We build distribution cabinets and need an open single-pole knife switch as a hand-worked isolator behind the locked door. Fitters use it to see for themselves that a circuit is broken before they touch it.

1. Volume is 30,000 a year, at a factory cost of no more than 8 euros each.
2. It mounts on an upright, earthed steel panel with four M5 screws on a 40 x 140 mm pattern, long side upright and supply cable at the top. Its footprint on the panel, not counting the handle, may be 180 x 70 mm.
3. Closed, it may stand 105 mm off the panel. The door shuts 220 mm from the panel and must clear the handle in every position.
4. Mass is no more than 420 g, since the panels travel with their switches fitted.
5. It carries 200 A continuously at 400 V AC, 50 Hz. With 95 mm² cables the terminals may rise 65 K above the surrounding air.
6. Insulation is for 690 V, and for 8 kV impulse to the panel, for which the standard asks 8 mm of air.
7. Cables arrive with M8 lugs up to 5 mm thick, with barrels about 18 mm across. Fitters tighten them to 10 N·m with a 13 mm spanner.
8. It is worked a few times a year, always without load. Opened to 90 degrees or more, it must show at least 30 mm of air between the live sides.
9. It must not fall closed. It stays at any open angle, with at least three times the holding moment that its own weight needs.
10. Opening takes 20 to 80 N at the handle, and the hand must be kept off live metal.
11. Use is indoors, in dry cabinets.

The maker has a toolroom, turning and milling, injection and compression moulding, presses, cold heading, heat treatment and plating. It buys in castings, ceramics, laminates, coil springs and standard fasteners.

The designer's answer:

The switch never breaks a load, so it needs no arc chute and no quick-break spring. The work lies in carrying 200 A through pressed copper faces, in keeping live metal 8 mm from the panel, and in fitting a handle between the supply cable and the depth limit.

**Which way up, and how far apart**

I put the hinge at the bottom, on the load side, and the jaw at the top. The open blade then hangs outward or down, so gravity cannot close it, and it is cut off from the supply.

The posts stand 60 mm apart. The blade's square heel reaches 12.3 mm from the pivot as it turns, and the jaw's near edge is 51 mm from the pivot, which leaves about 39 mm of air at the worst angle. Posts 50 mm apart would leave about 29 mm and fail.

The ball sits 125 mm from the pivot, a lever ratio of 125/60 = 2.1. Swung straight out, it reaches 55 + 125 + 15 = 195 mm from the panel. A ratio of 3 would need 180 mm and reach 250 mm, through the door.

**A handle between cable and depth limit**

A straight handle would put the lower rim of a 40 mm hand guard about 29 mm off the panel, where the barrel of the supply lug lies. A knob standing upright on the blade would reach about 114 mm. So the blade's end is cranked up by 38 degrees: the guard's rim stays 50 mm off the panel and the ball tops out at 94 mm.

**Copper: how much**

Blade and feet are 2 mm thick and the leaves 1.2 mm. The blade has 18 x 2 = 36 mm², or 5.6 A/mm². Each pair of leaves has 43 mm² above the rivets. The tight place is the neck of the foot beside its bend notch: 9.9 x 2 = 20 mm², or 10 A/mm² over a few millimetres.

I would like 40 mm² everywhere. That means 4 mm strip for the feet, and for the blade too, because the leaves lie flat only if tab and blade are equally thick. It adds about 65 g, takes the switch to 451 g, and doubles the dearest material in those pieces. Mass and cost decide for 2 mm, and a heat run must prove it.

All copper is stamped from strip and tinned. Milled bar posts would carry more, but not at this price. One foot serves both ends, turned by half a turn.

**Jaw and hinge pressure**

Each jaw leaf should press with about 180 N. If the copper were the spring, its section through the upper rivet holes would see 180 x 19 / 2.78 = 1,230 MPa, far beyond hard copper. So the leaf only conducts, and a 1.4 mm spring-steel leaf behind it presses. Hardened, it bears its 180 x 19 / 3.79 = 900 MPa, as it yields at about 1,200. The tips flare by 20 degrees and catch a blade about 4 mm off centre.

With friction of 0.17, the jaw takes 2 x 180 x 0.17 x 60/125 = 29 N at the ball. Leaves pressed with 100 N would take 16 N, and with good grease jaw and hinge together would fall to 17 N, short of the brief's 20 N.

In the hinge, an M6 bolt clamps leaf, blade and leaf between two stiff steel dishes, whose 20 mm rims spread the load. The spring is a split washer of about 330 N/mm. The nut is run down until the washer is flat, backed off 0.3 mm and locked, which leaves 1.3 x 330 = 430 N. At a mean radius of about 7 mm that gives 2 x 430 x 0.17 x 7 = 1.0 N·m, or 8 N at the ball. The arm weighs about 0.09 kg with its centre within 0.1 m of the pivot, so it needs less than 0.09 N·m.

**Where the stroke ends**

A horn on the foot's tab, 27.5 mm above the base, meets the blade's lower edge 3 degrees below level. The same horn stands under the hinge, where the heel passes it with 0.6 mm to spare; that limits its height.

I leave out an open stop. At the hinge it would send the hand's moment through the foot's neck: 15 N x 125 mm / 6.6 mm³ = 284 MPa, past yield. Friction holds the blade instead.

**Live heads over an earthed panel**

Terminal bolts and foot screws come up from below, so their heads are live. The base is 15 mm thick for that reason: 4 mm of bolt neck and 2 mm of flange leave 9 mm of air. A 14 mm base would leave a nominal 8.0 mm, and tolerances can take some of it. The open pockets give 1.5 + 11.2 = 12.7 mm of creepage from the flange.

The panel screws are earthed and sit close beside the lugs, so a nylon cap closes each counterbore. Its skirt wedges 7 mm deep in the drafted bore. From the screw's washer, under the skirt, up its outside and out under the rim, the way is 1.5 + 0.9 + 7 + 1 = 10.4 mm.

The base is compression moulded in electrical-grade melamine, which resists tracking. Porcelain is heavier and machined laminate dearer. The pull asks for 1 degree of draft, and the underside is cored out.

A lug joint clamped through plastic goes slack. The bolt's hexagon neck is therefore 0.2 mm longer than the web it passes, and bears on the foot itself. At 10 N·m the bolt pulls about 6,250 N, which is 69 MPa on the copper. The hexagon also stops the bolt turning. The stud stands 18 mm above the foot: 5 mm of lug, 3.6 mm of washers and 6.8 mm of nut leave 2.6 mm.

The foot's second fastening, an M5 screw from below, does clamp through 3.2 mm of melamine. That joint will relax, so the screw is bought with a thread-lock coat next to its head.

**Handle**

The blade ends in two prongs that sit 6 mm deep in a close socket in a phenolic block. An M6 nut lies in a slot in the blade. Screwing in the knob draws its stud into the nut and clamps the block. The stud is live, so it ends 9 mm into the knob, just past the guard, and a spigot on the knob lengthens the path to the outside to about 13 mm. Both pieces are compression moulded.

Between the posts the blade wears a heat-shrunk sleeve, 37 mm long and 1 mm thick, since bare it would be live metal within reach of the hand. The sleeve ends 2 mm short of the hinge's dishes and of the jaw, so it never enters a contact.

**Making and assembly**

Terminal and pivot bolts are cold headed with rolled threads. The caps are injection moulded. Rivets, nuts, plain and split washers, foot screws, the M6 stud and the heat-shrink tube are bought.

1. Rivet the leaves to their feet, with a pin through the hinge's pivot holes and the jaw's backing springs outermost.
2. Push the terminal bolts up through the base, press the posts onto their knurls, and add washers and nuts.
3. Shrink the sleeve onto the blade, grease the contacts, fit the blade and hinge stack, and set and lock the pivot nut.
4. With the blade in the jaw lining up the posts, drive the foot screws to 1.2 N·m.
5. Fit handle nut, block and knob, with thread locker on the stud.
6. Pack the four caps with the switch. They are pressed in on the panel, once its screws are tight and before the cables go on.

**Check against the brief**

- Cost: not costed. That must be done before release, at 30,000 a year and with hood and cheeks, against the 8 euros. Stamping, moulding, a shared foot and thin copper serve it.
- Panel pattern and footprint: met, 40 x 140 mm and 160 x 60 mm, within 180 x 70. Closed, the handle overhangs the top edge by about 28 mm.
- Depth closed: met, 94 of 105 mm. Door: met, 195 of 220 mm at the widest swing.
- Mass: met as modelled, 386 g with the caps, but not yet shown for the finished switch. The hood and cheeks asked for below must keep within the remaining 34 g.
- 200 A at 65 K: to be tested. I estimate 30 to 41 K at the terminals, with the foot's neck as the doubt. That is for the bare switch: the sleeve, and the hood asked for below, hold heat in, so the heat run must be made with both fitted.
- 690 V and 8 kV: to be tested. The 9 mm of air to the panel leaves 1 mm for tolerances. The lugs also pass the earthed panel screws: an 18 mm barrel lies about 6 mm to the side of their washers, a wider palm less, and without caps only the 8 mm deep counterbores would add to that. The caps leave no way shorter than about 10 mm. Creepage at 690 V asks up to 10 mm on plastics that track least (CTI 600), so the caps' nylon must be such a grade.
- Lugs: met, for 5 mm lugs and a 13 mm spanner.
- Air gap: met, about 39 mm against 30.
- Holding open: met, about 1.0 against 3 x 0.09 = 0.27 N·m, and 0.6 if grease brings friction down to 0.10.
- Dry indoor use: met, with the copper tinned and the steel zinc-plated.
- Opening force: met as calculated, 29 + 8 = 37 N. With good grease, at a friction of 0.12, it is 2 x 180 x 0.12 x 60/125 + 6 = 27 N, and still 22 N at a friction of 0.10. But if both backing springs are bent 1 degree short of their 4, each presses with only 135 N, which makes that 18 N, so the bend needs a tolerance and each batch a force check.
- Hand kept off live metal: missed in part. Block and guard keep the grip off the blade, and the sleeve covers it between the posts. But the jaw is bare, as is the blade from there to the block, and fingers under the closed ball have only about 29 mm over the supply lug. The hinge and the load lug are bare too, and live while the switch is closed. A clear slotted hood must cover all five; its mass, cost and finger room have to be worked out.

Some weak spots stay open. With the handle straight out from the panel, 15 N sideways on the ball bends the tab at its root with 15 x 161 / 12 = 200 MPa, about where half-hard copper yields. If the blade seizes in the hinge, the hand's whole moment goes through the foot's neck, and a pull well within the brief's 80 N bends it. Moulded cheeks on the base must take both moments, the second worked out for 80 N; whether one strong enough fits the 6.5 mm between the post and the load lug's seat must still be checked. Thrown right over, the ball can meet the load cable before it meets the panel. The buyer has yet to say whether that cable can be led aside.

The model that follows shows the switch without the hood and the cheeks. Both hold up its release, first of all the hood.

design.py (build123d, millimetres) builds the pieces and their assembly, and ends with product, the parts list, where each made piece names the folder of its shop programs. Its other words: bodies: what moves as one, the first standing still; joins: how the copies of a body hold; joints: a tree, each at 0 in the pose drawn; holds_by: the pair that keeps a setting, or hand, or load; stops: copies that meet at the end of a range; order: each copy with the way it comes from, and how far; show: about six seconds of the product at work; stands: false if it is held, hung or bolted down; mounted: what a wall, door or bench holds; set: formed after fitting; part_of: the larger machine; yearly: how many are made in a year; spec: the ratings, loads, sizes and flows of such a product.

FILE: design.py
"""Open single-pole knife switch, 200 A, 400 V: a no-load isolator behind a cabinet's door and fuses. Hinge at -y, jaw at +y."""
from math import asin, atan2, cos, degrees, hypot, radians, sin, sqrt, tan

from build123d import *


DRAFT = 1

# Base
BASE_L, BASE_W, BASE_T = 160, 60, 15
BASE_CORNER, BASE_EDGE = 1, 0.5
MOUNT_X, MOUNT_Y, MOUNT_D = 40, 140, 5.5  # four M5 panel screws
MOUNT_BORE_D, MOUNT_BORE_DEPTH = 15, 8
CAP_D, CAP_WALL, CAP_L, CAP_RIM_D = 14.96, 1, 7, 17  # caps keep the earthed screws from the lugs; their skirts wedge in the drafted bores
# The live heads lie deep in open pockets: 9 of air (8 kV asks 8) and over 12 of creepage (690 V) from the panel
BOLT_WEB, SCREW_WEB, HEAD_GAP = 3.8, 3.2, 1.5  # moulding left over each head; air round it
WALL, RIB_PITCH, CORE_R = 5, 36, 1.5  # cored and ribbed underside

# Terminal bolts, for M8 cable lugs. The hexagon neck bears on the foot, so the nut clamps only metal
TERMINAL_D, TERMINAL_PITCH, TERMINAL_L = 8, 1.25, 20
CUP_D, CUP_H = 5.5, 0.3  # the hollow in the rolled tip
BOLT_NECK_AF, BOLT_NECK_PLAY = 13, 0.2  # keyed in the base against turning, and longer than the web is thick
KNURL_D, KNURL_L, TERMINAL_PLAIN = 8.5, 1.8, 3.5  # pressed into the foot, so that it stays when its nut is off
FLANGE_D, FLANGE_T, FLANGE_R = 18, 2, 0.5  # catches under the web when a cable lifts the foot

# Terminal feet, measured from the terminal bolt
TERMINAL_Y, POST_Y = 55, 30
TERMINAL_HOLE, SCREW_HOLE = 8.4, 5.5
BAR_T, BAR_W = 2, 18  # blade and tabs; the leaves are as wide
PAD, PAD_CLIP = 9.5, 5  # seat for an M8 cable lug
FOOT_SIDE, FOOT_CLIP, FOOT_R = 13.5, 7, 5
NOTCH_X, NOTCH_R = 3.6, 3
SCREW_X, SCREW_D, SCREW_PITCH = 8.5, 5, 0.8  # tapped M5
COLLAR_H, COLLAR_PLAY = 1, 0.6  # a collar drawn down into the base lengthens that thread
TAB_H, BEND_R = 21, 1.6
# A horn on the tab ends the closing stroke. It is as high as lets the blade's heel pass over it at the hinge
STOP_H, STOP_Y, STOP_W, STOP_R = 27.5, -4, 4, 1.5
CORNER_R = 1  # punches leave no sharp corners

# Posts, with heights above the base's top
LEAF_T, LEAF_Z = 1.2, 4
PIVOT_H, PIVOT_HOLE, HINGE_LEAF_R = 40, 6.2, 5
FLARE_H, FLARE, FLARE_R = 38, 20, 3
TIP_LOW, TIP_HIGH, TIP_R = 1.5, 12.5, 2  # the slanted tip, along the flare
SPRING_T, SPRING_H = 1.4, 36
BOW_H, BOW, BOW_R = 22, 0.4, 4  # the spring stands off the leaf and bears with its top edge
SPRING_FREE = 4  # degrees that its crown is bent further than it sits: 0.49 at its edge, about 180 N
RIVETS = [(-5, 17), (5, 17), (0, 9.5)]
RIVET_D, RIVET_HOLE = 3, 3.2  # room for all three rivets to pass a stack of punched and plated pieces
RIVET_HEAD_D, RIVET_HEAD_H, RIVET_TAIL_D, RIVET_TAIL_H = 5.2, 1.8, 4.2, 1.6
JAW_TAIL_D = 4.8  # the jaw's rivets have more length to upset
DISC_D, DISC_T, DISC_H, DISC_FLAT_D, DISC_R = 20, 0.8, 3, 10.5, 2  # stiff dishes, which spread the hinge's pressure over the leaves
# The split washer is the hinge's spring: 3.2 high when free, 330 N/mm. The nut is run down until it is flat, then backed off and locked.
PIVOT_RISE = 0.3  # short of flat it presses with 430 N, which is 8 N of friction at the ball
PIVOT_D, PIVOT_PITCH, PIVOT_L = 6, 1, 20
PIVOT_AF, PIVOT_HEAD_H, INDENT_D, INDENT_H = 10, 4, 8.5, 0.5
PIVOT_PLAIN = 10  # blade and leaves ride on a plain shank

# Blade and handle; u runs along the handle from the block's front face, v across it
CRANK = 38
HANDLE_Y, HANDLE_Z = 85, 2  # from the pivot to the middle of that face
KNEE_V, KNEE_R = 10, 10
END_V = 8  # both prongs end this far from the stud, so the block fits either way up
STIPPLE_PITCH, STIPPLE_D, STIPPLE_DEPTH = 3, 0.6, 0.15
LEAD_L, LEAD_H, LEAD_T = 24, 1, 0.4  # a bevel coined on each side of the edge that enters the jaw
SLEEVE_START, SLEEVE_L, SLEEVE_T = 12, 37, 1  # from the pivot; it swings clear of the hinge's leaves and of the jaw
NUT_U, NUT_SLOT_L, NUT_SLOT_W, NUT_SLOT_R = -0.5, 5.4, 10.2, 0.4  # keeps an ISO 4032 M6 nut from turning by its flats
STUD_SLOT_U, STUD_SLOT_W, STUD_SLOT_R, STUD_HOLE = -8.5, 6.2, 2, 6.4
BLOCK_W, BLOCK_H, BLOCK_L, BLOCK_R = 30, 22, 19, 1.2
GROOVE_W, GROOVE_DEPTH = 4, 4
SEAT_PLAY, SEAT_END_PLAY, SEAT_DEPTH = 0.1, 0.3, 6  # a socket in the groove's floor holds the prongs against rocking and spreading
HUB_D = 16  # the knob's seat on the block
SPIGOT_D, SPIGOT_L, SPIGOT_PLAY = 12, 5, 0.3  # enters the block: 13 of creepage from the live stud to the outside
GUARD_D, GUARD_U, GUARD_T, GUARD_CONE = 40, 5, 1.5, 1.5
NECK_D, NECK_R, BALL_D, BALL_U = 20, 3, 30, 27
STUD_D, STUD_PITCH, STUD_L, STUD_TIP = 6, 1, 35, -7  # it ends at the guard, so the ball holds no live metal
KNOB_TAP_L, KNOB_DRILL_L, KNOB_BORE_L = 16, 19, 38  # the bore is tapped M6 at its mouth and runs on to core the ball

# Standard parts: thread, across flats and height; bore, outside and thickness
M6_NUT, M8_NUT = (6, 10, 5.2), (8, 13, 6.8)
M8_WASHER, M8_SPLIT, M6_SPLIT = (8.4, 16, 1.6), (8.1, 12.7, 2), (6.1, 11.8, 1.6)
SPLIT_RISE = 1.6  # the terminal nuts are only run down until the lugs go on
SCREW_L, SCREW_FLANGE_D, SCREW_FLANGE_T, SCREW_DOME_D, SCREW_HEAD_H, SCREW_KEY = 10, 11.8, 1, 9, 2.75, 3  # ISO 7380-2 M5
POINT = 0.6

HALF = BAR_W / 2
TAB_Y = TERMINAL_Y - POST_Y
BEND_X = BAR_T / 2 + BEND_R
COLLAR_D = SCREW_D + BAR_T
LEAF_X = BAR_T / 2 + LEAF_T
SPRING_X = LEAF_X + SPRING_T
DISC_X = LEAF_X + DISC_H
BOLT_NECK_L = BOLT_WEB + BOLT_NECK_PLAY
KNOB_BORE_D = STUD_D - STUD_PITCH
SEAT_U = GROOVE_DEPTH + SEAT_DEPTH
PRONG_U = (HALF - HANDLE_Z - END_V * cos(radians(CRANK))) / sin(radians(CRANK))
KNEE_U = (KNEE_V * cos(radians(CRANK)) - HALF - HANDLE_Z) / sin(radians(CRANK))
BOTTOM = (Align.CENTER, Align.CENTER, Align.MIN)
TOP = (Align.CENTER, Align.CENTER, Align.MAX)
RIGHT, LEFT, DOWN = (90, 90, 0), (90, -90, 0), (180, 0, 0)  # a piece's z along +x, -x and -z


def on_crank(u, v, radius):
    point = (Location((HANDLE_Y, HANDLE_Z), CRANK) * Pos(u, v)).position
    return point.X, point.Y, radius


def crank_slot(start, end, width, radius):
    return [on_crank(u, side * width / 2, radius) for u, side in ((start, -1), (end, -1), (end, 1), (start, 1))]


def strip(low, high, low_r, high_r):
    return [(-HALF, low, low_r), (HALF, low, low_r), (HALF, high, high_r), (-HALF, high, high_r)]


def jaw_tip(hand):
    x = hand * HALF
    return [(-x, 0, 0), (-x, TIP_LOW, TIP_R), (x, TIP_HIGH, TIP_R), (x, 0, 0)][::-hand]


# Outlines of the stampings, as corners (x, y, radius)
FOOT = [(BEND_X, TAB_Y - HALF, 0), (NOTCH_X, TAB_Y - HALF, 0.8), (NOTCH_X, PAD, NOTCH_R), (PAD_CLIP - PAD, PAD, CORNER_R),
        (-PAD, PAD - PAD_CLIP, CORNER_R), (-PAD, PAD_CLIP - PAD, CORNER_R), (PAD_CLIP - PAD, -PAD, CORNER_R),
        (FOOT_SIDE - FOOT_CLIP, -PAD, CORNER_R), (FOOT_SIDE, 0, CORNER_R), (FOOT_SIDE, TAB_Y + HALF, FOOT_R), (BEND_X, TAB_Y + HALF, 0)]
TAB = [(-HALF, BAR_T + BEND_R, 0), (HALF, BAR_T + BEND_R, 0), (HALF, TAB_H, CORNER_R), (STOP_Y + STOP_W / 2, TAB_H, CORNER_R),
       (STOP_Y + STOP_W / 2, STOP_H, STOP_R), (STOP_Y - STOP_W / 2, STOP_H, STOP_R), (STOP_Y - STOP_W / 2, TAB_H, CORNER_R), (-HALF, TAB_H, CORNER_R)]
HINGE_LEAF = strip(LEAF_Z, PIVOT_H + HALF, CORNER_R, HINGE_LEAF_R)
BLADE = [(-HALF, HALF, CORNER_R), (-HALF, -HALF, CORNER_R), on_crank(KNEE_U, -KNEE_V, KNEE_R),
         on_crank(0, -KNEE_V, CORNER_R), on_crank(GROOVE_DEPTH - CORNER_R, -END_V, CORNER_R),
         on_crank(SEAT_U, -END_V, CORNER_R), on_crank(SEAT_U, END_V, CORNER_R), on_crank(PRONG_U, END_V, CORNER_R)]
NUT_SLOT = crank_slot(NUT_U - NUT_SLOT_L, NUT_U, NUT_SLOT_W, NUT_SLOT_R)
STUD_SLOT = crank_slot(STUD_SLOT_U, SEAT_U + 2 * STUD_SLOT_R, STUD_SLOT_W, STUD_SLOT_R)


def outline(corners, holes=()):
    """A face from its corners, with rivet holes."""
    with BuildSketch() as face:
        Polygon([corner[:2] for corner in corners], align=None)
        for x, y, radius in corners:
            if radius:
                fillet(face.vertices().sort_by_distance((x, y, 0))[0], radius)
        if holes:
            with Locations(holes):
                Circle(RIVET_HOLE / 2, mode=Mode.SUBTRACT)
    return face.sketch


def make_base():
    bolts = [(0, side * TERMINAL_Y) for side in (-1, 1)]
    screws = [(-side * SCREW_X, side * POST_Y) for side in (-1, 1)]
    spine = 2 * SCREW_X + SCREW_FLANGE_D + 2 * HEAD_GAP + WALL
    with BuildPart() as base:
        with BuildSketch():
            RectangleRounded(BASE_W, BASE_L, BASE_CORNER)
        extrude(amount=BASE_T, taper=DRAFT)
        fillet(base.edges().group_by(Axis.Z)[-1], BASE_EDGE)
        with BuildSketch() as coring:
            Rectangle(BASE_W - 2 * WALL, MOUNT_Y - MOUNT_BORE_D - 2 * WALL)
            Rectangle(spine, BASE_L, mode=Mode.SUBTRACT)
            with GridLocations(0, RIB_PITCH, 1, 2):
                Rectangle(BASE_W, WALL, mode=Mode.SUBTRACT)
            Rectangle(spine - 2 * WALL, RIB_PITCH - WALL)
            fillet(coring.vertices(), CORE_R)
        extrude(amount=BASE_T - WALL, taper=DRAFT, mode=Mode.SUBTRACT)
        with BuildSketch(Plane.XY.offset(BASE_T)):
            with GridLocations(MOUNT_X, MOUNT_Y, 2, 2):
                Circle(MOUNT_BORE_D / 2)
        extrude(amount=-MOUNT_BORE_DEPTH, taper=DRAFT, mode=Mode.SUBTRACT)
        with BuildSketch():
            with GridLocations(MOUNT_X, MOUNT_Y, 2, 2):
                Circle(MOUNT_D / 2)
        extrude(amount=BASE_T, taper=-DRAFT, mode=Mode.SUBTRACT)
        for places, head_d, web in ((bolts, FLANGE_D, BOLT_WEB), (screws, SCREW_FLANGE_D, SCREW_WEB)):
            with BuildSketch(Plane.XY.offset(BASE_T - web)):
                with Locations(places):
                    Circle(head_d / 2 + HEAD_GAP)
            extrude(amount=web - BASE_T, taper=-DRAFT, mode=Mode.SUBTRACT)
        with BuildSketch(Plane.XY.offset(BASE_T)):
            with Locations(screws):
                Circle((COLLAR_D + COLLAR_PLAY) / 2)
        extrude(amount=-COLLAR_H - COLLAR_PLAY / 2, taper=DRAFT, mode=Mode.SUBTRACT)
        with BuildSketch(Plane.XY.offset(BASE_T)):
            with Locations(bolts):
                RegularPolygon((BOLT_NECK_AF + BOLT_NECK_PLAY) / 2, 6, major_radius=False)
            with Locations(screws):
                Circle(SCREW_HOLE / 2)
        extrude(amount=-BASE_T, taper=-DRAFT, mode=Mode.SUBTRACT)
    return base.part


def make_screw_cap():
    """z = 0 bears on the base's top."""
    with BuildPart() as cap:
        Cylinder(CAP_RIM_D / 2, CAP_WALL, align=BOTTOM)
        with BuildSketch():
            Circle(CAP_D / 2)
        extrude(amount=-CAP_L, taper=DRAFT / 2)
        with BuildSketch(Plane.XY.offset(-CAP_L)):
            Circle(CAP_D / 2 - CAP_WALL)
        extrude(amount=CAP_L, taper=DRAFT / 2, mode=Mode.SUBTRACT)
    return cap.part


def make_foot():
    bend_top = BAR_T + BEND_R
    with BuildPart() as foot:
        extrude(outline(FOOT), BAR_T)
        Hole(TERMINAL_HOLE / 2)
        with Locations((SCREW_X, TAB_Y)):
            Cylinder(COLLAR_D / 2, COLLAR_H, align=TOP)
            Hole(SCREW_D / 2)
        with BuildSketch(Plane.XY.offset(bend_top)):
            with Locations((0, TAB_Y)):
                Rectangle(BAR_T, BAR_W)
        revolve(axis=Axis((BEND_X, 0, bend_top), (0, -1, 0)), revolution_arc=90)
        with BuildSketch(Plane.YZ.shift_origin((0, TAB_Y, 0))):
            add(outline(TAB, RIVETS))
        extrude(amount=BAR_T / 2, both=True)
    return foot.part


def make_hinge_leaf():
    with BuildPart() as leaf:
        extrude(outline(HINGE_LEAF, RIVETS), LEAF_T)
        with Locations((0, PIVOT_H)):
            Hole(PIVOT_HOLE / 2)
    return leaf.part


def make_jaw_leaf(hand):
    """hand is 1 for the right leaf and -1 for the left; z = 0 is the contact face."""
    with BuildPart() as leaf:
        extrude(outline(strip(LEAF_Z, FLARE_H, CORNER_R, 0), RIVETS), LEAF_T)
        revolve(leaf.faces().sort_by(Axis.Y)[-1], Axis((0, FLARE_H, LEAF_T + FLARE_R), (1, 0, 0)), FLARE)
        root = leaf.edges().filter_by(Axis.X).sort_by(Axis.Y)[-1].center()
        with BuildSketch(Plane(Location(root, (FLARE, 0, 0)))):
            add(outline(jaw_tip(hand)))
        extrude(amount=LEAF_T)
    return leaf.part


def make_jaw_leaf_right():
    return make_jaw_leaf(1)


def make_jaw_leaf_left():
    return make_jaw_leaf(-1)


def make_backing_spring():
    """As it sits with the blade in, pressing its leaf on the blade."""
    with BuildPart() as spring:
        with BuildSketch(Plane.YZ):
            with BuildLine():
                FilletPolyline((LEAF_Z, 0), (BOW_H, 0), ((BOW_H + SPRING_H) / 2, BOW), (SPRING_H, 0), radius=[BOW_R + SPRING_T, BOW_R])
                offset(amount=SPRING_T, side=Side.LEFT)
            make_face()
        extrude(amount=HALF, both=True)
        extrude(outline(strip(LEAF_Z, SPRING_H, CORNER_R, CORNER_R), RIVETS), 2 * SPRING_T, mode=Mode.INTERSECT)
    return spring.part


def blade_blank():
    """The end is cranked up, with a cross-shaped slot for the knob's stud and its nut."""
    with BuildSketch() as blank:
        add(outline(BLADE))
        add([outline(NUT_SLOT), outline(STUD_SLOT)], mode=Mode.SUBTRACT)
        Circle(PIVOT_HOLE / 2, mode=Mode.SUBTRACT)
    return blank.sketch


def make_blade():
    blank = blade_blank().face()
    rows, columns = BAR_W // STIPPLE_PITCH, (HANDLE_Y + BAR_W) // STIPPLE_PITCH
    grid = [((i + 0.5) * STIPPLE_PITCH - HALF, (j + 0.5) * STIPPLE_PITCH - HALF) for i in range(columns) for j in range(rows)]
    stipple = [at for at in grid if blank.is_inside(at) and min(rim.distance_to(at) for rim in blank.wires()) > STIPPLE_D]
    with BuildPart() as blade:
        extrude(blank, BAR_T / 2, both=True)
        with BuildSketch(Plane.YZ.offset(2 * POST_Y)):
            Polygon((-HALF, BAR_T / 2), (-HALF, BAR_T / 2 - LEAD_T), (LEAD_H - HALF, BAR_T / 2), align=None)
            mirror(about=Plane.XZ)
        extrude(amount=LEAD_L / 2, both=True, mode=Mode.SUBTRACT)
        for side in (1, -1):  # pits of the flattening die, which hold the contact grease
            with Locations([Location((x, y, side * BAR_T / 2), (90 + 90 * side, 0, 0)) for x, y in stipple]):
                Cone(STIPPLE_D / 2, 0, STIPPLE_DEPTH, align=BOTTOM, mode=Mode.SUBTRACT)
    return blade.part


def make_blade_sleeve():
    """As shrunk on, in the blade's own place."""
    with BuildPart() as sleeve:
        with BuildSketch(Plane.YZ.offset(SLEEVE_START)):
            RectangleRounded(BAR_W + 2 * SLEEVE_T, BAR_T + 2 * SLEEVE_T, SLEEVE_T)
            Rectangle(BAR_W, BAR_T, mode=Mode.SUBTRACT)
        extrude(amount=SLEEVE_L)
    return sleeve.part


def disc_shell(reach):
    """The dished sheet out to a radius: the flat crown lies at z = 0, and falls to z = -DISC_H under the rim."""
    slope = atan2(DISC_H - DISC_T, (DISC_D - DISC_FLAT_D) / 2)
    with BuildPart() as shell:
        with BuildSketch(Plane.XZ):
            with BuildLine():
                FilletPolyline((0, 0), (DISC_FLAT_D / 2, 0), (reach, (DISC_FLAT_D / 2 - reach) * tan(slope)), radius=DISC_R + DISC_T)
                offset(amount=DISC_T, side=Side.RIGHT)
            make_face()
        revolve(axis=Axis.Z)
    return shell.part


def make_disc_spring():
    with BuildPart() as disc:
        add(disc_shell(DISC_D))
        Cylinder(DISC_D / 2, 2 * DISC_H, mode=Mode.INTERSECT)
        Hole(PIVOT_HOLE / 2)
    return disc.part


def make_handle_block():
    """z runs along the handle, from the grooved front face."""
    with BuildPart() as block:
        with BuildSketch(Plane.XY.offset(BLOCK_L)):
            RectangleRounded(BLOCK_W, BLOCK_H, BLOCK_R + 0.5)
        extrude(amount=-BLOCK_L, taper=DRAFT)
        fillet(block.edges().group_by(Axis.Z)[0], BLOCK_R)
        with BuildSketch():
            Rectangle(GROOVE_W, 2 * BLOCK_H)
        extrude(amount=GROOVE_DEPTH, taper=DRAFT, mode=Mode.SUBTRACT)
        with BuildSketch(Plane.XY.offset(SEAT_U)):
            Rectangle(BAR_T + SEAT_PLAY, 2 * END_V + SEAT_END_PLAY)
        extrude(amount=-SEAT_DEPTH, taper=-DRAFT / 2, mode=Mode.SUBTRACT)
        with BuildSketch(Plane.XY.offset(BLOCK_L - SPIGOT_L - SPIGOT_PLAY)):
            Circle((SPIGOT_D + SPIGOT_PLAY) / 2)
        extrude(amount=BLOCK_L, taper=-DRAFT, mode=Mode.SUBTRACT)
        with Locations((0, 0, SEAT_U)):  # the bore is narrowest where the two pins meet
            for length, turn in ((BLOCK_L - SEAT_U, 0), (SEAT_U, 180)):
                Cone(STUD_HOLE / 2, STUD_HOLE / 2 + length * tan(radians(DRAFT)), length, rotation=(turn, 0, 0), align=BOTTOM, mode=Mode.SUBTRACT)
    return block.part


def knob_body():
    """Spigot, guard, neck and ball, as moulded; z = 0 bears on the block."""
    rim, neck, top = GUARD_U + GUARD_T, BALL_U - sqrt(BALL_D**2 - NECK_D**2) / 2, BALL_U + BALL_D / 2
    with BuildPart() as body:
        with BuildSketch(Plane.XZ):
            with BuildLine():
                Polyline((0, top), (0, -SPIGOT_L), (SPIGOT_D / 2 - SPIGOT_L * tan(radians(DRAFT)), -SPIGOT_L), (SPIGOT_D / 2, 0), (HUB_D / 2, 0))
                FilletPolyline((HUB_D / 2, 0), (GUARD_D / 2, GUARD_U), (GUARD_D / 2, rim), (NECK_D / 2, rim + GUARD_CONE),
                               (NECK_D / 2, neck), radius=[GUARD_T / 2, GUARD_T / 2, NECK_R])
                ThreePointArc((NECK_D / 2, neck), (BALL_D / 2, BALL_U), (0, top))
            make_face()
        revolve(axis=Axis.Z)
        with BuildSketch(Plane.XY.offset(-SPIGOT_L)):
            Circle(KNOB_BORE_D / 2)
        extrude(amount=KNOB_BORE_L, taper=DRAFT / 2, mode=Mode.SUBTRACT)
    return body.part


def make_knob():
    with BuildPart() as knob:
        add(knob_body())
        with Locations((0, 0, -SPIGOT_L)):
            for d, depth in ((KNOB_BORE_D, KNOB_DRILL_L), (STUD_D, KNOB_TAP_L)):
                Cylinder(d / 2, depth, align=BOTTOM, mode=Mode.SUBTRACT)
    return knob.part


def head_profile(af, height):
    """The chamfered outline of a nut or bolt head, as (r, z)."""
    return [(af / 2, 0), (0.6 * af, 0.06 * af), (0.6 * af, height - 0.06 * af), (af / 2, height)]


def hexagon(af, height):
    with BuildPart() as body:
        with BuildSketch():
            RegularPolygon(af / 2, 6, major_radius=False)
        extrude(amount=height)
        with BuildSketch(Plane.XZ):
            Polygon((0, 0), *head_profile(af, height), (0, height), align=None)
        revolve(axis=Axis.Z, mode=Mode.INTERSECT)
    return body.part


def shank(d, length):
    with BuildPart() as body:
        Cylinder(d / 2, length, align=TOP)
        chamfer(body.edges().sort_by(Axis.Z)[0], POINT)
    return body.part

def make_pivot_bolt():
    with BuildPart() as bolt:
        add([hexagon(PIVOT_AF, PIVOT_HEAD_H), shank(PIVOT_D, PIVOT_L)])
        with Locations((0, 0, PIVOT_HEAD_H)):
            Cone(INDENT_D / 2 - INDENT_H, INDENT_D / 2, INDENT_H, align=TOP, mode=Mode.SUBTRACT)
    return bolt.part


def make_terminal_bolt():
    """z = 0 bears on the foot's underside."""
    with BuildPart() as bolt:
        with BuildSketch():
            RegularPolygon(BOLT_NECK_AF / 2, 6, major_radius=False)
        extrude(amount=BOLT_NECK_L)
        with Locations((0, 0, BOLT_NECK_L)):
            Cylinder(FLANGE_D / 2, FLANGE_T, align=BOTTOM)
        fillet(bolt.edges().sort_by(Axis.Z)[-1], FLANGE_R)
        Cylinder(KNURL_D / 2, KNURL_L, align=TOP)
        add(shank(TERMINAL_D, TERMINAL_L))
        with Locations((0, 0, -TERMINAL_L)):
            Cone(CUP_D / 2, CUP_D / 2 - CUP_H, CUP_H, align=BOTTOM, mode=Mode.SUBTRACT)
    return bolt.part


def make_nut(d, af, height):
    with BuildPart() as nut:
        add(hexagon(af, height))
        Hole(d / 2)
    return nut.part


def make_foot_screw():
    with BuildPart() as screw:
        Cylinder(SCREW_DOME_D / 2, SCREW_HEAD_H, align=BOTTOM)
        fillet(screw.edges().sort_by(Axis.Z)[-1], SCREW_HEAD_H - SCREW_FLANGE_T)
        Cylinder(SCREW_FLANGE_D / 2, SCREW_FLANGE_T, align=BOTTOM)
        with BuildSketch(Plane.XY.offset(SCREW_HEAD_H)):
            RegularPolygon(SCREW_KEY / 2, 6, major_radius=False)
        extrude(amount=-0.7 * SCREW_KEY, mode=Mode.SUBTRACT)
        add(shank(SCREW_D, SCREW_L))
    return screw.part


def make_washer(bore, outside, thick):
    with BuildPart() as washer:
        Cylinder(outside / 2, thick, align=BOTTOM)
        Hole(bore / 2)
    return washer.part


def make_split_washer(bore, outside, thick, rise):
    arc, middle = 354, (bore + outside) / 4
    with BuildPart() as washer:
        with BuildSketch(Plane.XZ):
            with Locations((middle, thick / 2)):
                Rectangle((outside - bore) / 2, thick)
        sweep(path=Edge.make_helix(rise * 360 / arc, rise, middle, (0, 0, thick / 2)), is_frenet=True)
    return washer.part

def make_rivet(grip, tail_d=RIVET_TAIL_D):
    """As set: the round head on z = 0, the upset tail under z = -grip."""
    # The shank keeps the size at which it goes in; setting swells it into the holes
    with BuildPart() as rivet:
        with BuildSketch(Plane.XZ):
            with BuildLine():
                TangentArc((0, RIVET_HEAD_H), (RIVET_HEAD_D / 2, 0), tangent=(1, 0))
                Polyline((RIVET_HEAD_D / 2, 0), (RIVET_D / 2, 0), (RIVET_D / 2, -grip), (tail_d / 2, -grip),
                         (tail_d / 2, -grip - RIVET_TAIL_H), (0, -grip - RIVET_TAIL_H), (0, RIVET_HEAD_H))
            make_face()
        revolve(axis=Axis.Z)
        fillet(rivet.edges().sort_by(Axis.Z)[0], RIVET_TAIL_H / 2)
    return rivet.part


WASHER_Z = BASE_T + BAR_T
SPLIT_Z = WASHER_Z + M8_WASHER[2]
NUT_Z = SPLIT_Z + M8_SPLIT[2] + SPLIT_RISE
STUD_TOP = BASE_T + TERMINAL_L
PIVOT = (0, -POST_Y, BASE_T + PIVOT_H)
HANDLE = Location((0, PIVOT[1] + HANDLE_Y, PIVOT[2] + HANDLE_Z), (CRANK - 90, 0, 0))

if __name__ == "__main__":
    foot, hinge_leaf, spring, disc = make_foot(), make_hinge_leaf(), make_backing_spring(), make_disc_spring()
    hinge_rivet, jaw_rivet, m6_nut = make_rivet(2 * LEAF_X), make_rivet(2 * SPRING_X, JAW_TAIL_D), make_nut(*M6_NUT)
    terminal_bolt, foot_screw, screw_cap = make_terminal_bolt(), make_foot_screw(), make_screw_cap()
    washer, split_washer, m8_nut = make_washer(*M8_WASHER), make_split_washer(*M8_SPLIT, SPLIT_RISE), make_nut(*M8_NUT)
    ends = [Location((0, -TERMINAL_Y, 0)), Location((0, TERMINAL_Y, 0), (0, 0, 180))]
    assembly = Compound(children=[
        Location((0, 0, 0)) * make_base(),  # Base-1
        *[end * Pos(0, 0, BASE_T) * foot for end in ends],  # Foot
        Location((BAR_T / 2, -POST_Y, BASE_T), RIGHT) * hinge_leaf,  # Hinge leaf-1
        Location((-BAR_T / 2, -POST_Y, BASE_T), LEFT) * hinge_leaf,  # Hinge leaf-2
        *[Location((-LEAF_X, y - POST_Y, BASE_T + z), LEFT) * hinge_rivet for y, z in RIVETS],  # Hinge rivet
        Location((BAR_T / 2, POST_Y, BASE_T), RIGHT) * make_jaw_leaf_right(),  # Jaw leaf right-1
        Location((-BAR_T / 2, POST_Y, BASE_T), LEFT) * make_jaw_leaf_left(),  # Jaw leaf left-1
        Location((LEAF_X, POST_Y, BASE_T), RIGHT) * spring,  # Backing spring-1
        Location((-LEAF_X, POST_Y, BASE_T), LEFT) * spring,  # Backing spring-2
        *[Location((SPRING_X, y + POST_Y, BASE_T + z), RIGHT) * jaw_rivet for y, z in RIVETS],  # Jaw rivet
        *[end * Location((0, 0, BASE_T), DOWN) * terminal_bolt for end in ends],  # Terminal bolt
        *[end * Location((SCREW_X, TAB_Y, BASE_T - SCREW_WEB), DOWN) * foot_screw for end in ends],  # Foot screw
        *[end * Pos(0, 0, WASHER_Z) * washer for end in ends],  # Terminal washer
        *[Location((0, side * TERMINAL_Y, SPLIT_Z), (0, 0, 90)) * split_washer for side in (-1, 1)],  # Terminal lock washer
        *[end * Location((0, 0, NUT_Z), (0, 0, 40)) * m8_nut for end in ends],  # Terminal nut
        Location(PIVOT, RIGHT) * make_blade(),  # Blade-1
        Location(PIVOT, RIGHT) * make_blade_sleeve(),  # Blade sleeve-1
        Location(PIVOT, RIGHT) * Pos(0, 0, DISC_X) * disc,  # Disc spring-1
        Location(PIVOT, LEFT) * Pos(0, 0, DISC_X) * disc,  # Disc spring-2
        Location(PIVOT, RIGHT) * Pos(0, 0, DISC_X) * make_pivot_bolt(),  # Pivot bolt-1
        Location(PIVOT, LEFT) * Pos(0, 0, DISC_X) * Rot(0, 0, 180) * make_split_washer(*M6_SPLIT, PIVOT_RISE),  # Pivot lock washer-1
        Location(PIVOT, LEFT) * Pos(0, 0, DISC_X + M6_SPLIT[2] + PIVOT_RISE) * m6_nut,  # Pivot nut-1
        HANDLE * Pos(0, 0, NUT_U - M6_NUT[2]) * m6_nut,  # Handle nut-1
        HANDLE * make_handle_block(),  # Handle block-1
        HANDLE * Pos(0, 0, BLOCK_L) * make_knob(),  # Knob-1
        HANDLE * Pos(0, 0, STUD_TIP + STUD_L) * shank(STUD_D, STUD_L),  # Knob stud-1
        *[Pos(x * MOUNT_X / 2, y * MOUNT_Y / 2, BASE_T) * screw_cap for x in (-1, 1) for y in (-1, 1)],  # Screw cap
    ])


def swing_to(reach, drop, clear):
    """Degrees below level at which the blade's axis passes a point at a distance."""
    return degrees(atan2(drop, reach) - asin(clear / hypot(drop, reach)))


# Home, the blade lies on the jaw's horn. Open, friction holds it wherever it is left, and thrown right over the ball meets the panel.
# The square heel swings free: a stop at the hinge would put the hand's whole moment through the thin foot.
HOME = -round(swing_to(2 * POST_Y - STOP_Y + STOP_W / 2 - STOP_R, PIVOT_H - STOP_H + STOP_R, HALF + STOP_R))
BALL = (HANDLE * Pos(0, 0, BLOCK_L + BALL_U)).position - Vector(PIVOT)
OVER = int(180 + degrees(asin((PIVOT[2] - BALL_D / 2) / BALL.length) - atan2(BALL.Z, BALL.Y)))
NUT_OFF = round(360 * (STUD_TOP - NUT_Z) / TERMINAL_PITCH)  # degrees until a terminal nut leaves its stud
ALONG = [0, cos(radians(CRANK)), sin(radians(CRANK))]
UP, UNDER, PLUS_X, MINUS_X = [0, 0, 1], [0, 0, -1], [1, 0, 0], [-1, 0, 0]
TIN, ZINC = "tin", "#c6bf82 zinc steel"


def copies(name, count):
    return [f"{name}-{n + 1}" for n in range(count)]


def male(d, pitch, start, end):
    return [{"male": True, "d": d, "pitch": pitch, "from": [0, 0, -start], "to": [0, 0, -end]}]


def terminal(name, n, y, **more):
    return {"name": name, "type": "screw", "on": "frame", "moves": name, "at": [0, y, NUT_Z], "axis": UP, "pitch": TERMINAL_PITCH,
            "range": [0, NUT_OFF],  # without a lug it can go 1.6 lower still, pressing its lock washer flat
            "comes_out": True, "holds_by": [f"Terminal lock washer-{n}", f"Terminal nut-{n}"], **more}


def put(names, way, travel=30):
    return {"put": [names] if isinstance(names, str) else names, "from": way, "travel": travel}


product = {
    "name": "Single-pole knife switch",
    "yearly": 30000,
    "pieces": {  # the copper is hard-rolled strip for blade and leaves, half-hard for the feet
        "Base": {"folder": "base", "material": "melamine", "finish": "#bb9e38 plastic"},
        "Foot": {"folder": "foot", "material": "copper", "finish": TIN,
                 "threads": [{"male": False, "d": SCREW_D, "pitch": SCREW_PITCH, "from": [SCREW_X, TAB_Y, -COLLAR_H], "to": [SCREW_X, TAB_Y, BAR_T]}]},
        "Hinge leaf": {"folder": "hinge_leaf", "material": "copper", "finish": TIN},
        "Jaw leaf right": {"folder": "jaw_leaf_right", "material": "copper", "finish": TIN},
        "Jaw leaf left": {"folder": "jaw_leaf_left", "material": "copper", "finish": TIN},
        "Backing spring": {"folder": "backing_spring", "material": "spring steel", "finish": ZINC},
        "Blade": {"folder": "blade", "material": "copper", "finish": TIN},
        "Blade sleeve": {"bought": f"heat-shrink tube 19/6, {SLEEVE_L} long when shrunk", "material": "polyethylene", "finish": "#262626 plastic"},
        "Disc spring": {"folder": "disc_spring", "material": "steel C45", "finish": ZINC},
        "Handle block": {"folder": "handle_block", "material": "bakelite", "finish": "#40342a plastic"},
        "Knob": {"folder": "knob", "material": "bakelite", "finish": "#262626 plastic",
                 "threads": [{"male": False, "d": STUD_D, "pitch": STUD_PITCH, "from": [0, 0, -SPIGOT_L], "to": [0, 0, KNOB_TAP_L - SPIGOT_L]}]},
        "Hinge rivet": {"bought": f"round head rivet DIN 660 {RIVET_D}x8", "material": "steel", "finish": ZINC, "set": True},
        "Jaw rivet": {"bought": f"round head rivet DIN 660 {RIVET_D}x12", "material": "steel", "finish": ZINC, "set": True},
        "Terminal bolt": {"folder": "terminal_bolt", "material": "cold-heading steel C10C", "finish": ZINC,
                          "threads": male(TERMINAL_D, TERMINAL_PITCH, TERMINAL_PLAIN, TERMINAL_L)},
        # The base's web relaxes, so a coat next to the head locks this live screw in the foot, away from the panel; its tip stays bare
        "Foot screw": {"bought": f"flanged button head screw M5x{SCREW_L}, ISO 7380-2, pre-coated with thread lock to DIN 267-27",
                       "material": "zinc steel", "finish": ZINC, "threads": male(SCREW_D, SCREW_PITCH, 0, SCREW_L)},
        "Terminal washer": {"bought": "ISO7089 M8", "finish": ZINC},
        "Terminal lock washer": {"bought": "split lock washer M8, 8.1 x 12.7 x 2, not yet flattened", "material": "zinc steel", "finish": ZINC},
        "Terminal nut": {"bought": "ISO4032 M8", "finish": ZINC},
        "Pivot bolt": {"folder": "pivot_bolt", "material": "cold-heading steel C10C", "finish": ZINC,
                       "threads": male(PIVOT_D, PIVOT_PITCH, PIVOT_PLAIN, PIVOT_L)},
        "Pivot lock washer": {"bought": "split lock washer M6, 6.1 x 11.8 x 1.6, pressed nearly flat", "material": "zinc steel", "finish": ZINC},
        "Pivot nut": {"bought": "ISO4032 M6", "finish": ZINC},
        "Handle nut": {"bought": "ISO4032 M6", "finish": ZINC},
        "Knob stud": {"bought": f"ROD M6x{STUD_L}", "finish": ZINC},
        "Screw cap": {"folder": "screw_cap", "material": "nylon", "finish": "#262626 plastic"},
    },
    "bodies": {"frame": [], "arm": ["Blade-1", "Blade sleeve-1", "Handle nut-1", "Handle block-1", "Knob-1", "Knob stud-1"],
               "load nut": ["Terminal nut-1"], "supply nut": ["Terminal nut-2"]},
    "joins": [
        *[[bolt, foot, "press"] for bolt, foot in zip(copies("Terminal bolt", 2), copies("Foot", 2))],
        *[[rivet, "Hinge leaf-1", "stake"] for rivet in copies("Hinge rivet", 3)],
        *[[rivet, "Backing spring-2", "stake"] for rivet in copies("Jaw rivet", 3)],
        *[[cap, "Base-1", "press"] for cap in copies("Screw cap", 4)],
        ["Blade sleeve-1", "Blade-1", "glue"],  # shrunk on, which grips as well as glue
        ["Pivot nut-1", "Pivot bolt-1", "glue"],  # thread locker, put on at assembly
        *[[piece, "Knob stud-1", "glue"] for piece in ("Knob-1", "Handle nut-1")],  # thread locker too
    ],
    "joints": [{"name": "throw", "type": "hinge", "on": "frame", "moves": "arm", "at": list(PIVOT), "axis": PLUS_X,
                "range": [HOME, OVER],
                "holds_by": ["Hinge leaf-1", "Blade-1"]},  # both hinge leaves grip, and when closed the jaw's too
               terminal("load nut", 1, -TERMINAL_Y), terminal("supply nut", 2, TERMINAL_Y, after={"throw": 90})],
    "stops": [{"joint": "throw", "at": HOME, "between": ["Blade-1", "Foot-2"]}],
    "order": [
        {"group": "hinge post", "steps": [  # riveted with a pin through both pivot holes
            {"put": ["Foot-1"]}, put("Hinge leaf-1", PLUS_X), put("Hinge leaf-2", MINUS_X), put(copies("Hinge rivet", 3), MINUS_X)]},
        {"group": "jaw post", "steps": [
            {"put": ["Foot-2"]}, put("Jaw leaf right-1", PLUS_X), put("Jaw leaf left-1", MINUS_X),
            put("Backing spring-1", PLUS_X), put("Backing spring-2", MINUS_X), put(copies("Jaw rivet", 3), PLUS_X)]},
        {"group": "knob", "steps": [{"put": ["Knob stud-1"]}, put("Knob-1", ALONG)]},
        {"group": "blade", "steps": [{"put": ["Blade-1"]}, put("Blade sleeve-1", [0, -1, 0], 60)]},  # over the heel, then shrunk
        {"put": ["Base-1"]},
        put(copies("Terminal bolt", 2), UNDER, 40),
        put("@hinge post", UP), put("@jaw post", UP),
        put(copies("Terminal washer", 2), UP), put(copies("Terminal lock washer", 2), UP), put(copies("Terminal nut", 2), UP),
        put("@blade", UP),
        put("Disc spring-1", PLUS_X), put("Pivot bolt-1", PLUS_X),
        put("Disc spring-2", MINUS_X), put("Pivot lock washer-1", MINUS_X), put("Pivot nut-1", MINUS_X),
        put(copies("Foot screw", 2), UNDER),  # to 1.2 Nm, now that the blade in the jaw lines the posts up
        put("Handle nut-1", PLUS_X), put("Handle block-1", ALONG), put("@knob", ALONG, 40),  # the knob is screwed in to 1 Nm
        put(copies("Screw cap", 4), UP, 20),  # on the panel, once its screws are tight
    ],
    "show": [{"move": {"throw": HOME}, "seconds": 0.8}, {"move": {"throw": 100}, "seconds": 2.2},
             {"move": {"throw": HOME}, "seconds": 2.2}, {"move": {"throw": 0}, "seconds": 0.8}],
    "part_of": "distribution cabinet",
    "stands": False,
    "mounted": ["Base-1"],
    "spec": {"volts": 400, "grams": 386, "mates": [["Terminal bolt-1", "M8"], ["Terminal bolt-2", "M8"]],
             "loads": [{"joint": "throw", "newtons": 80}]},
}
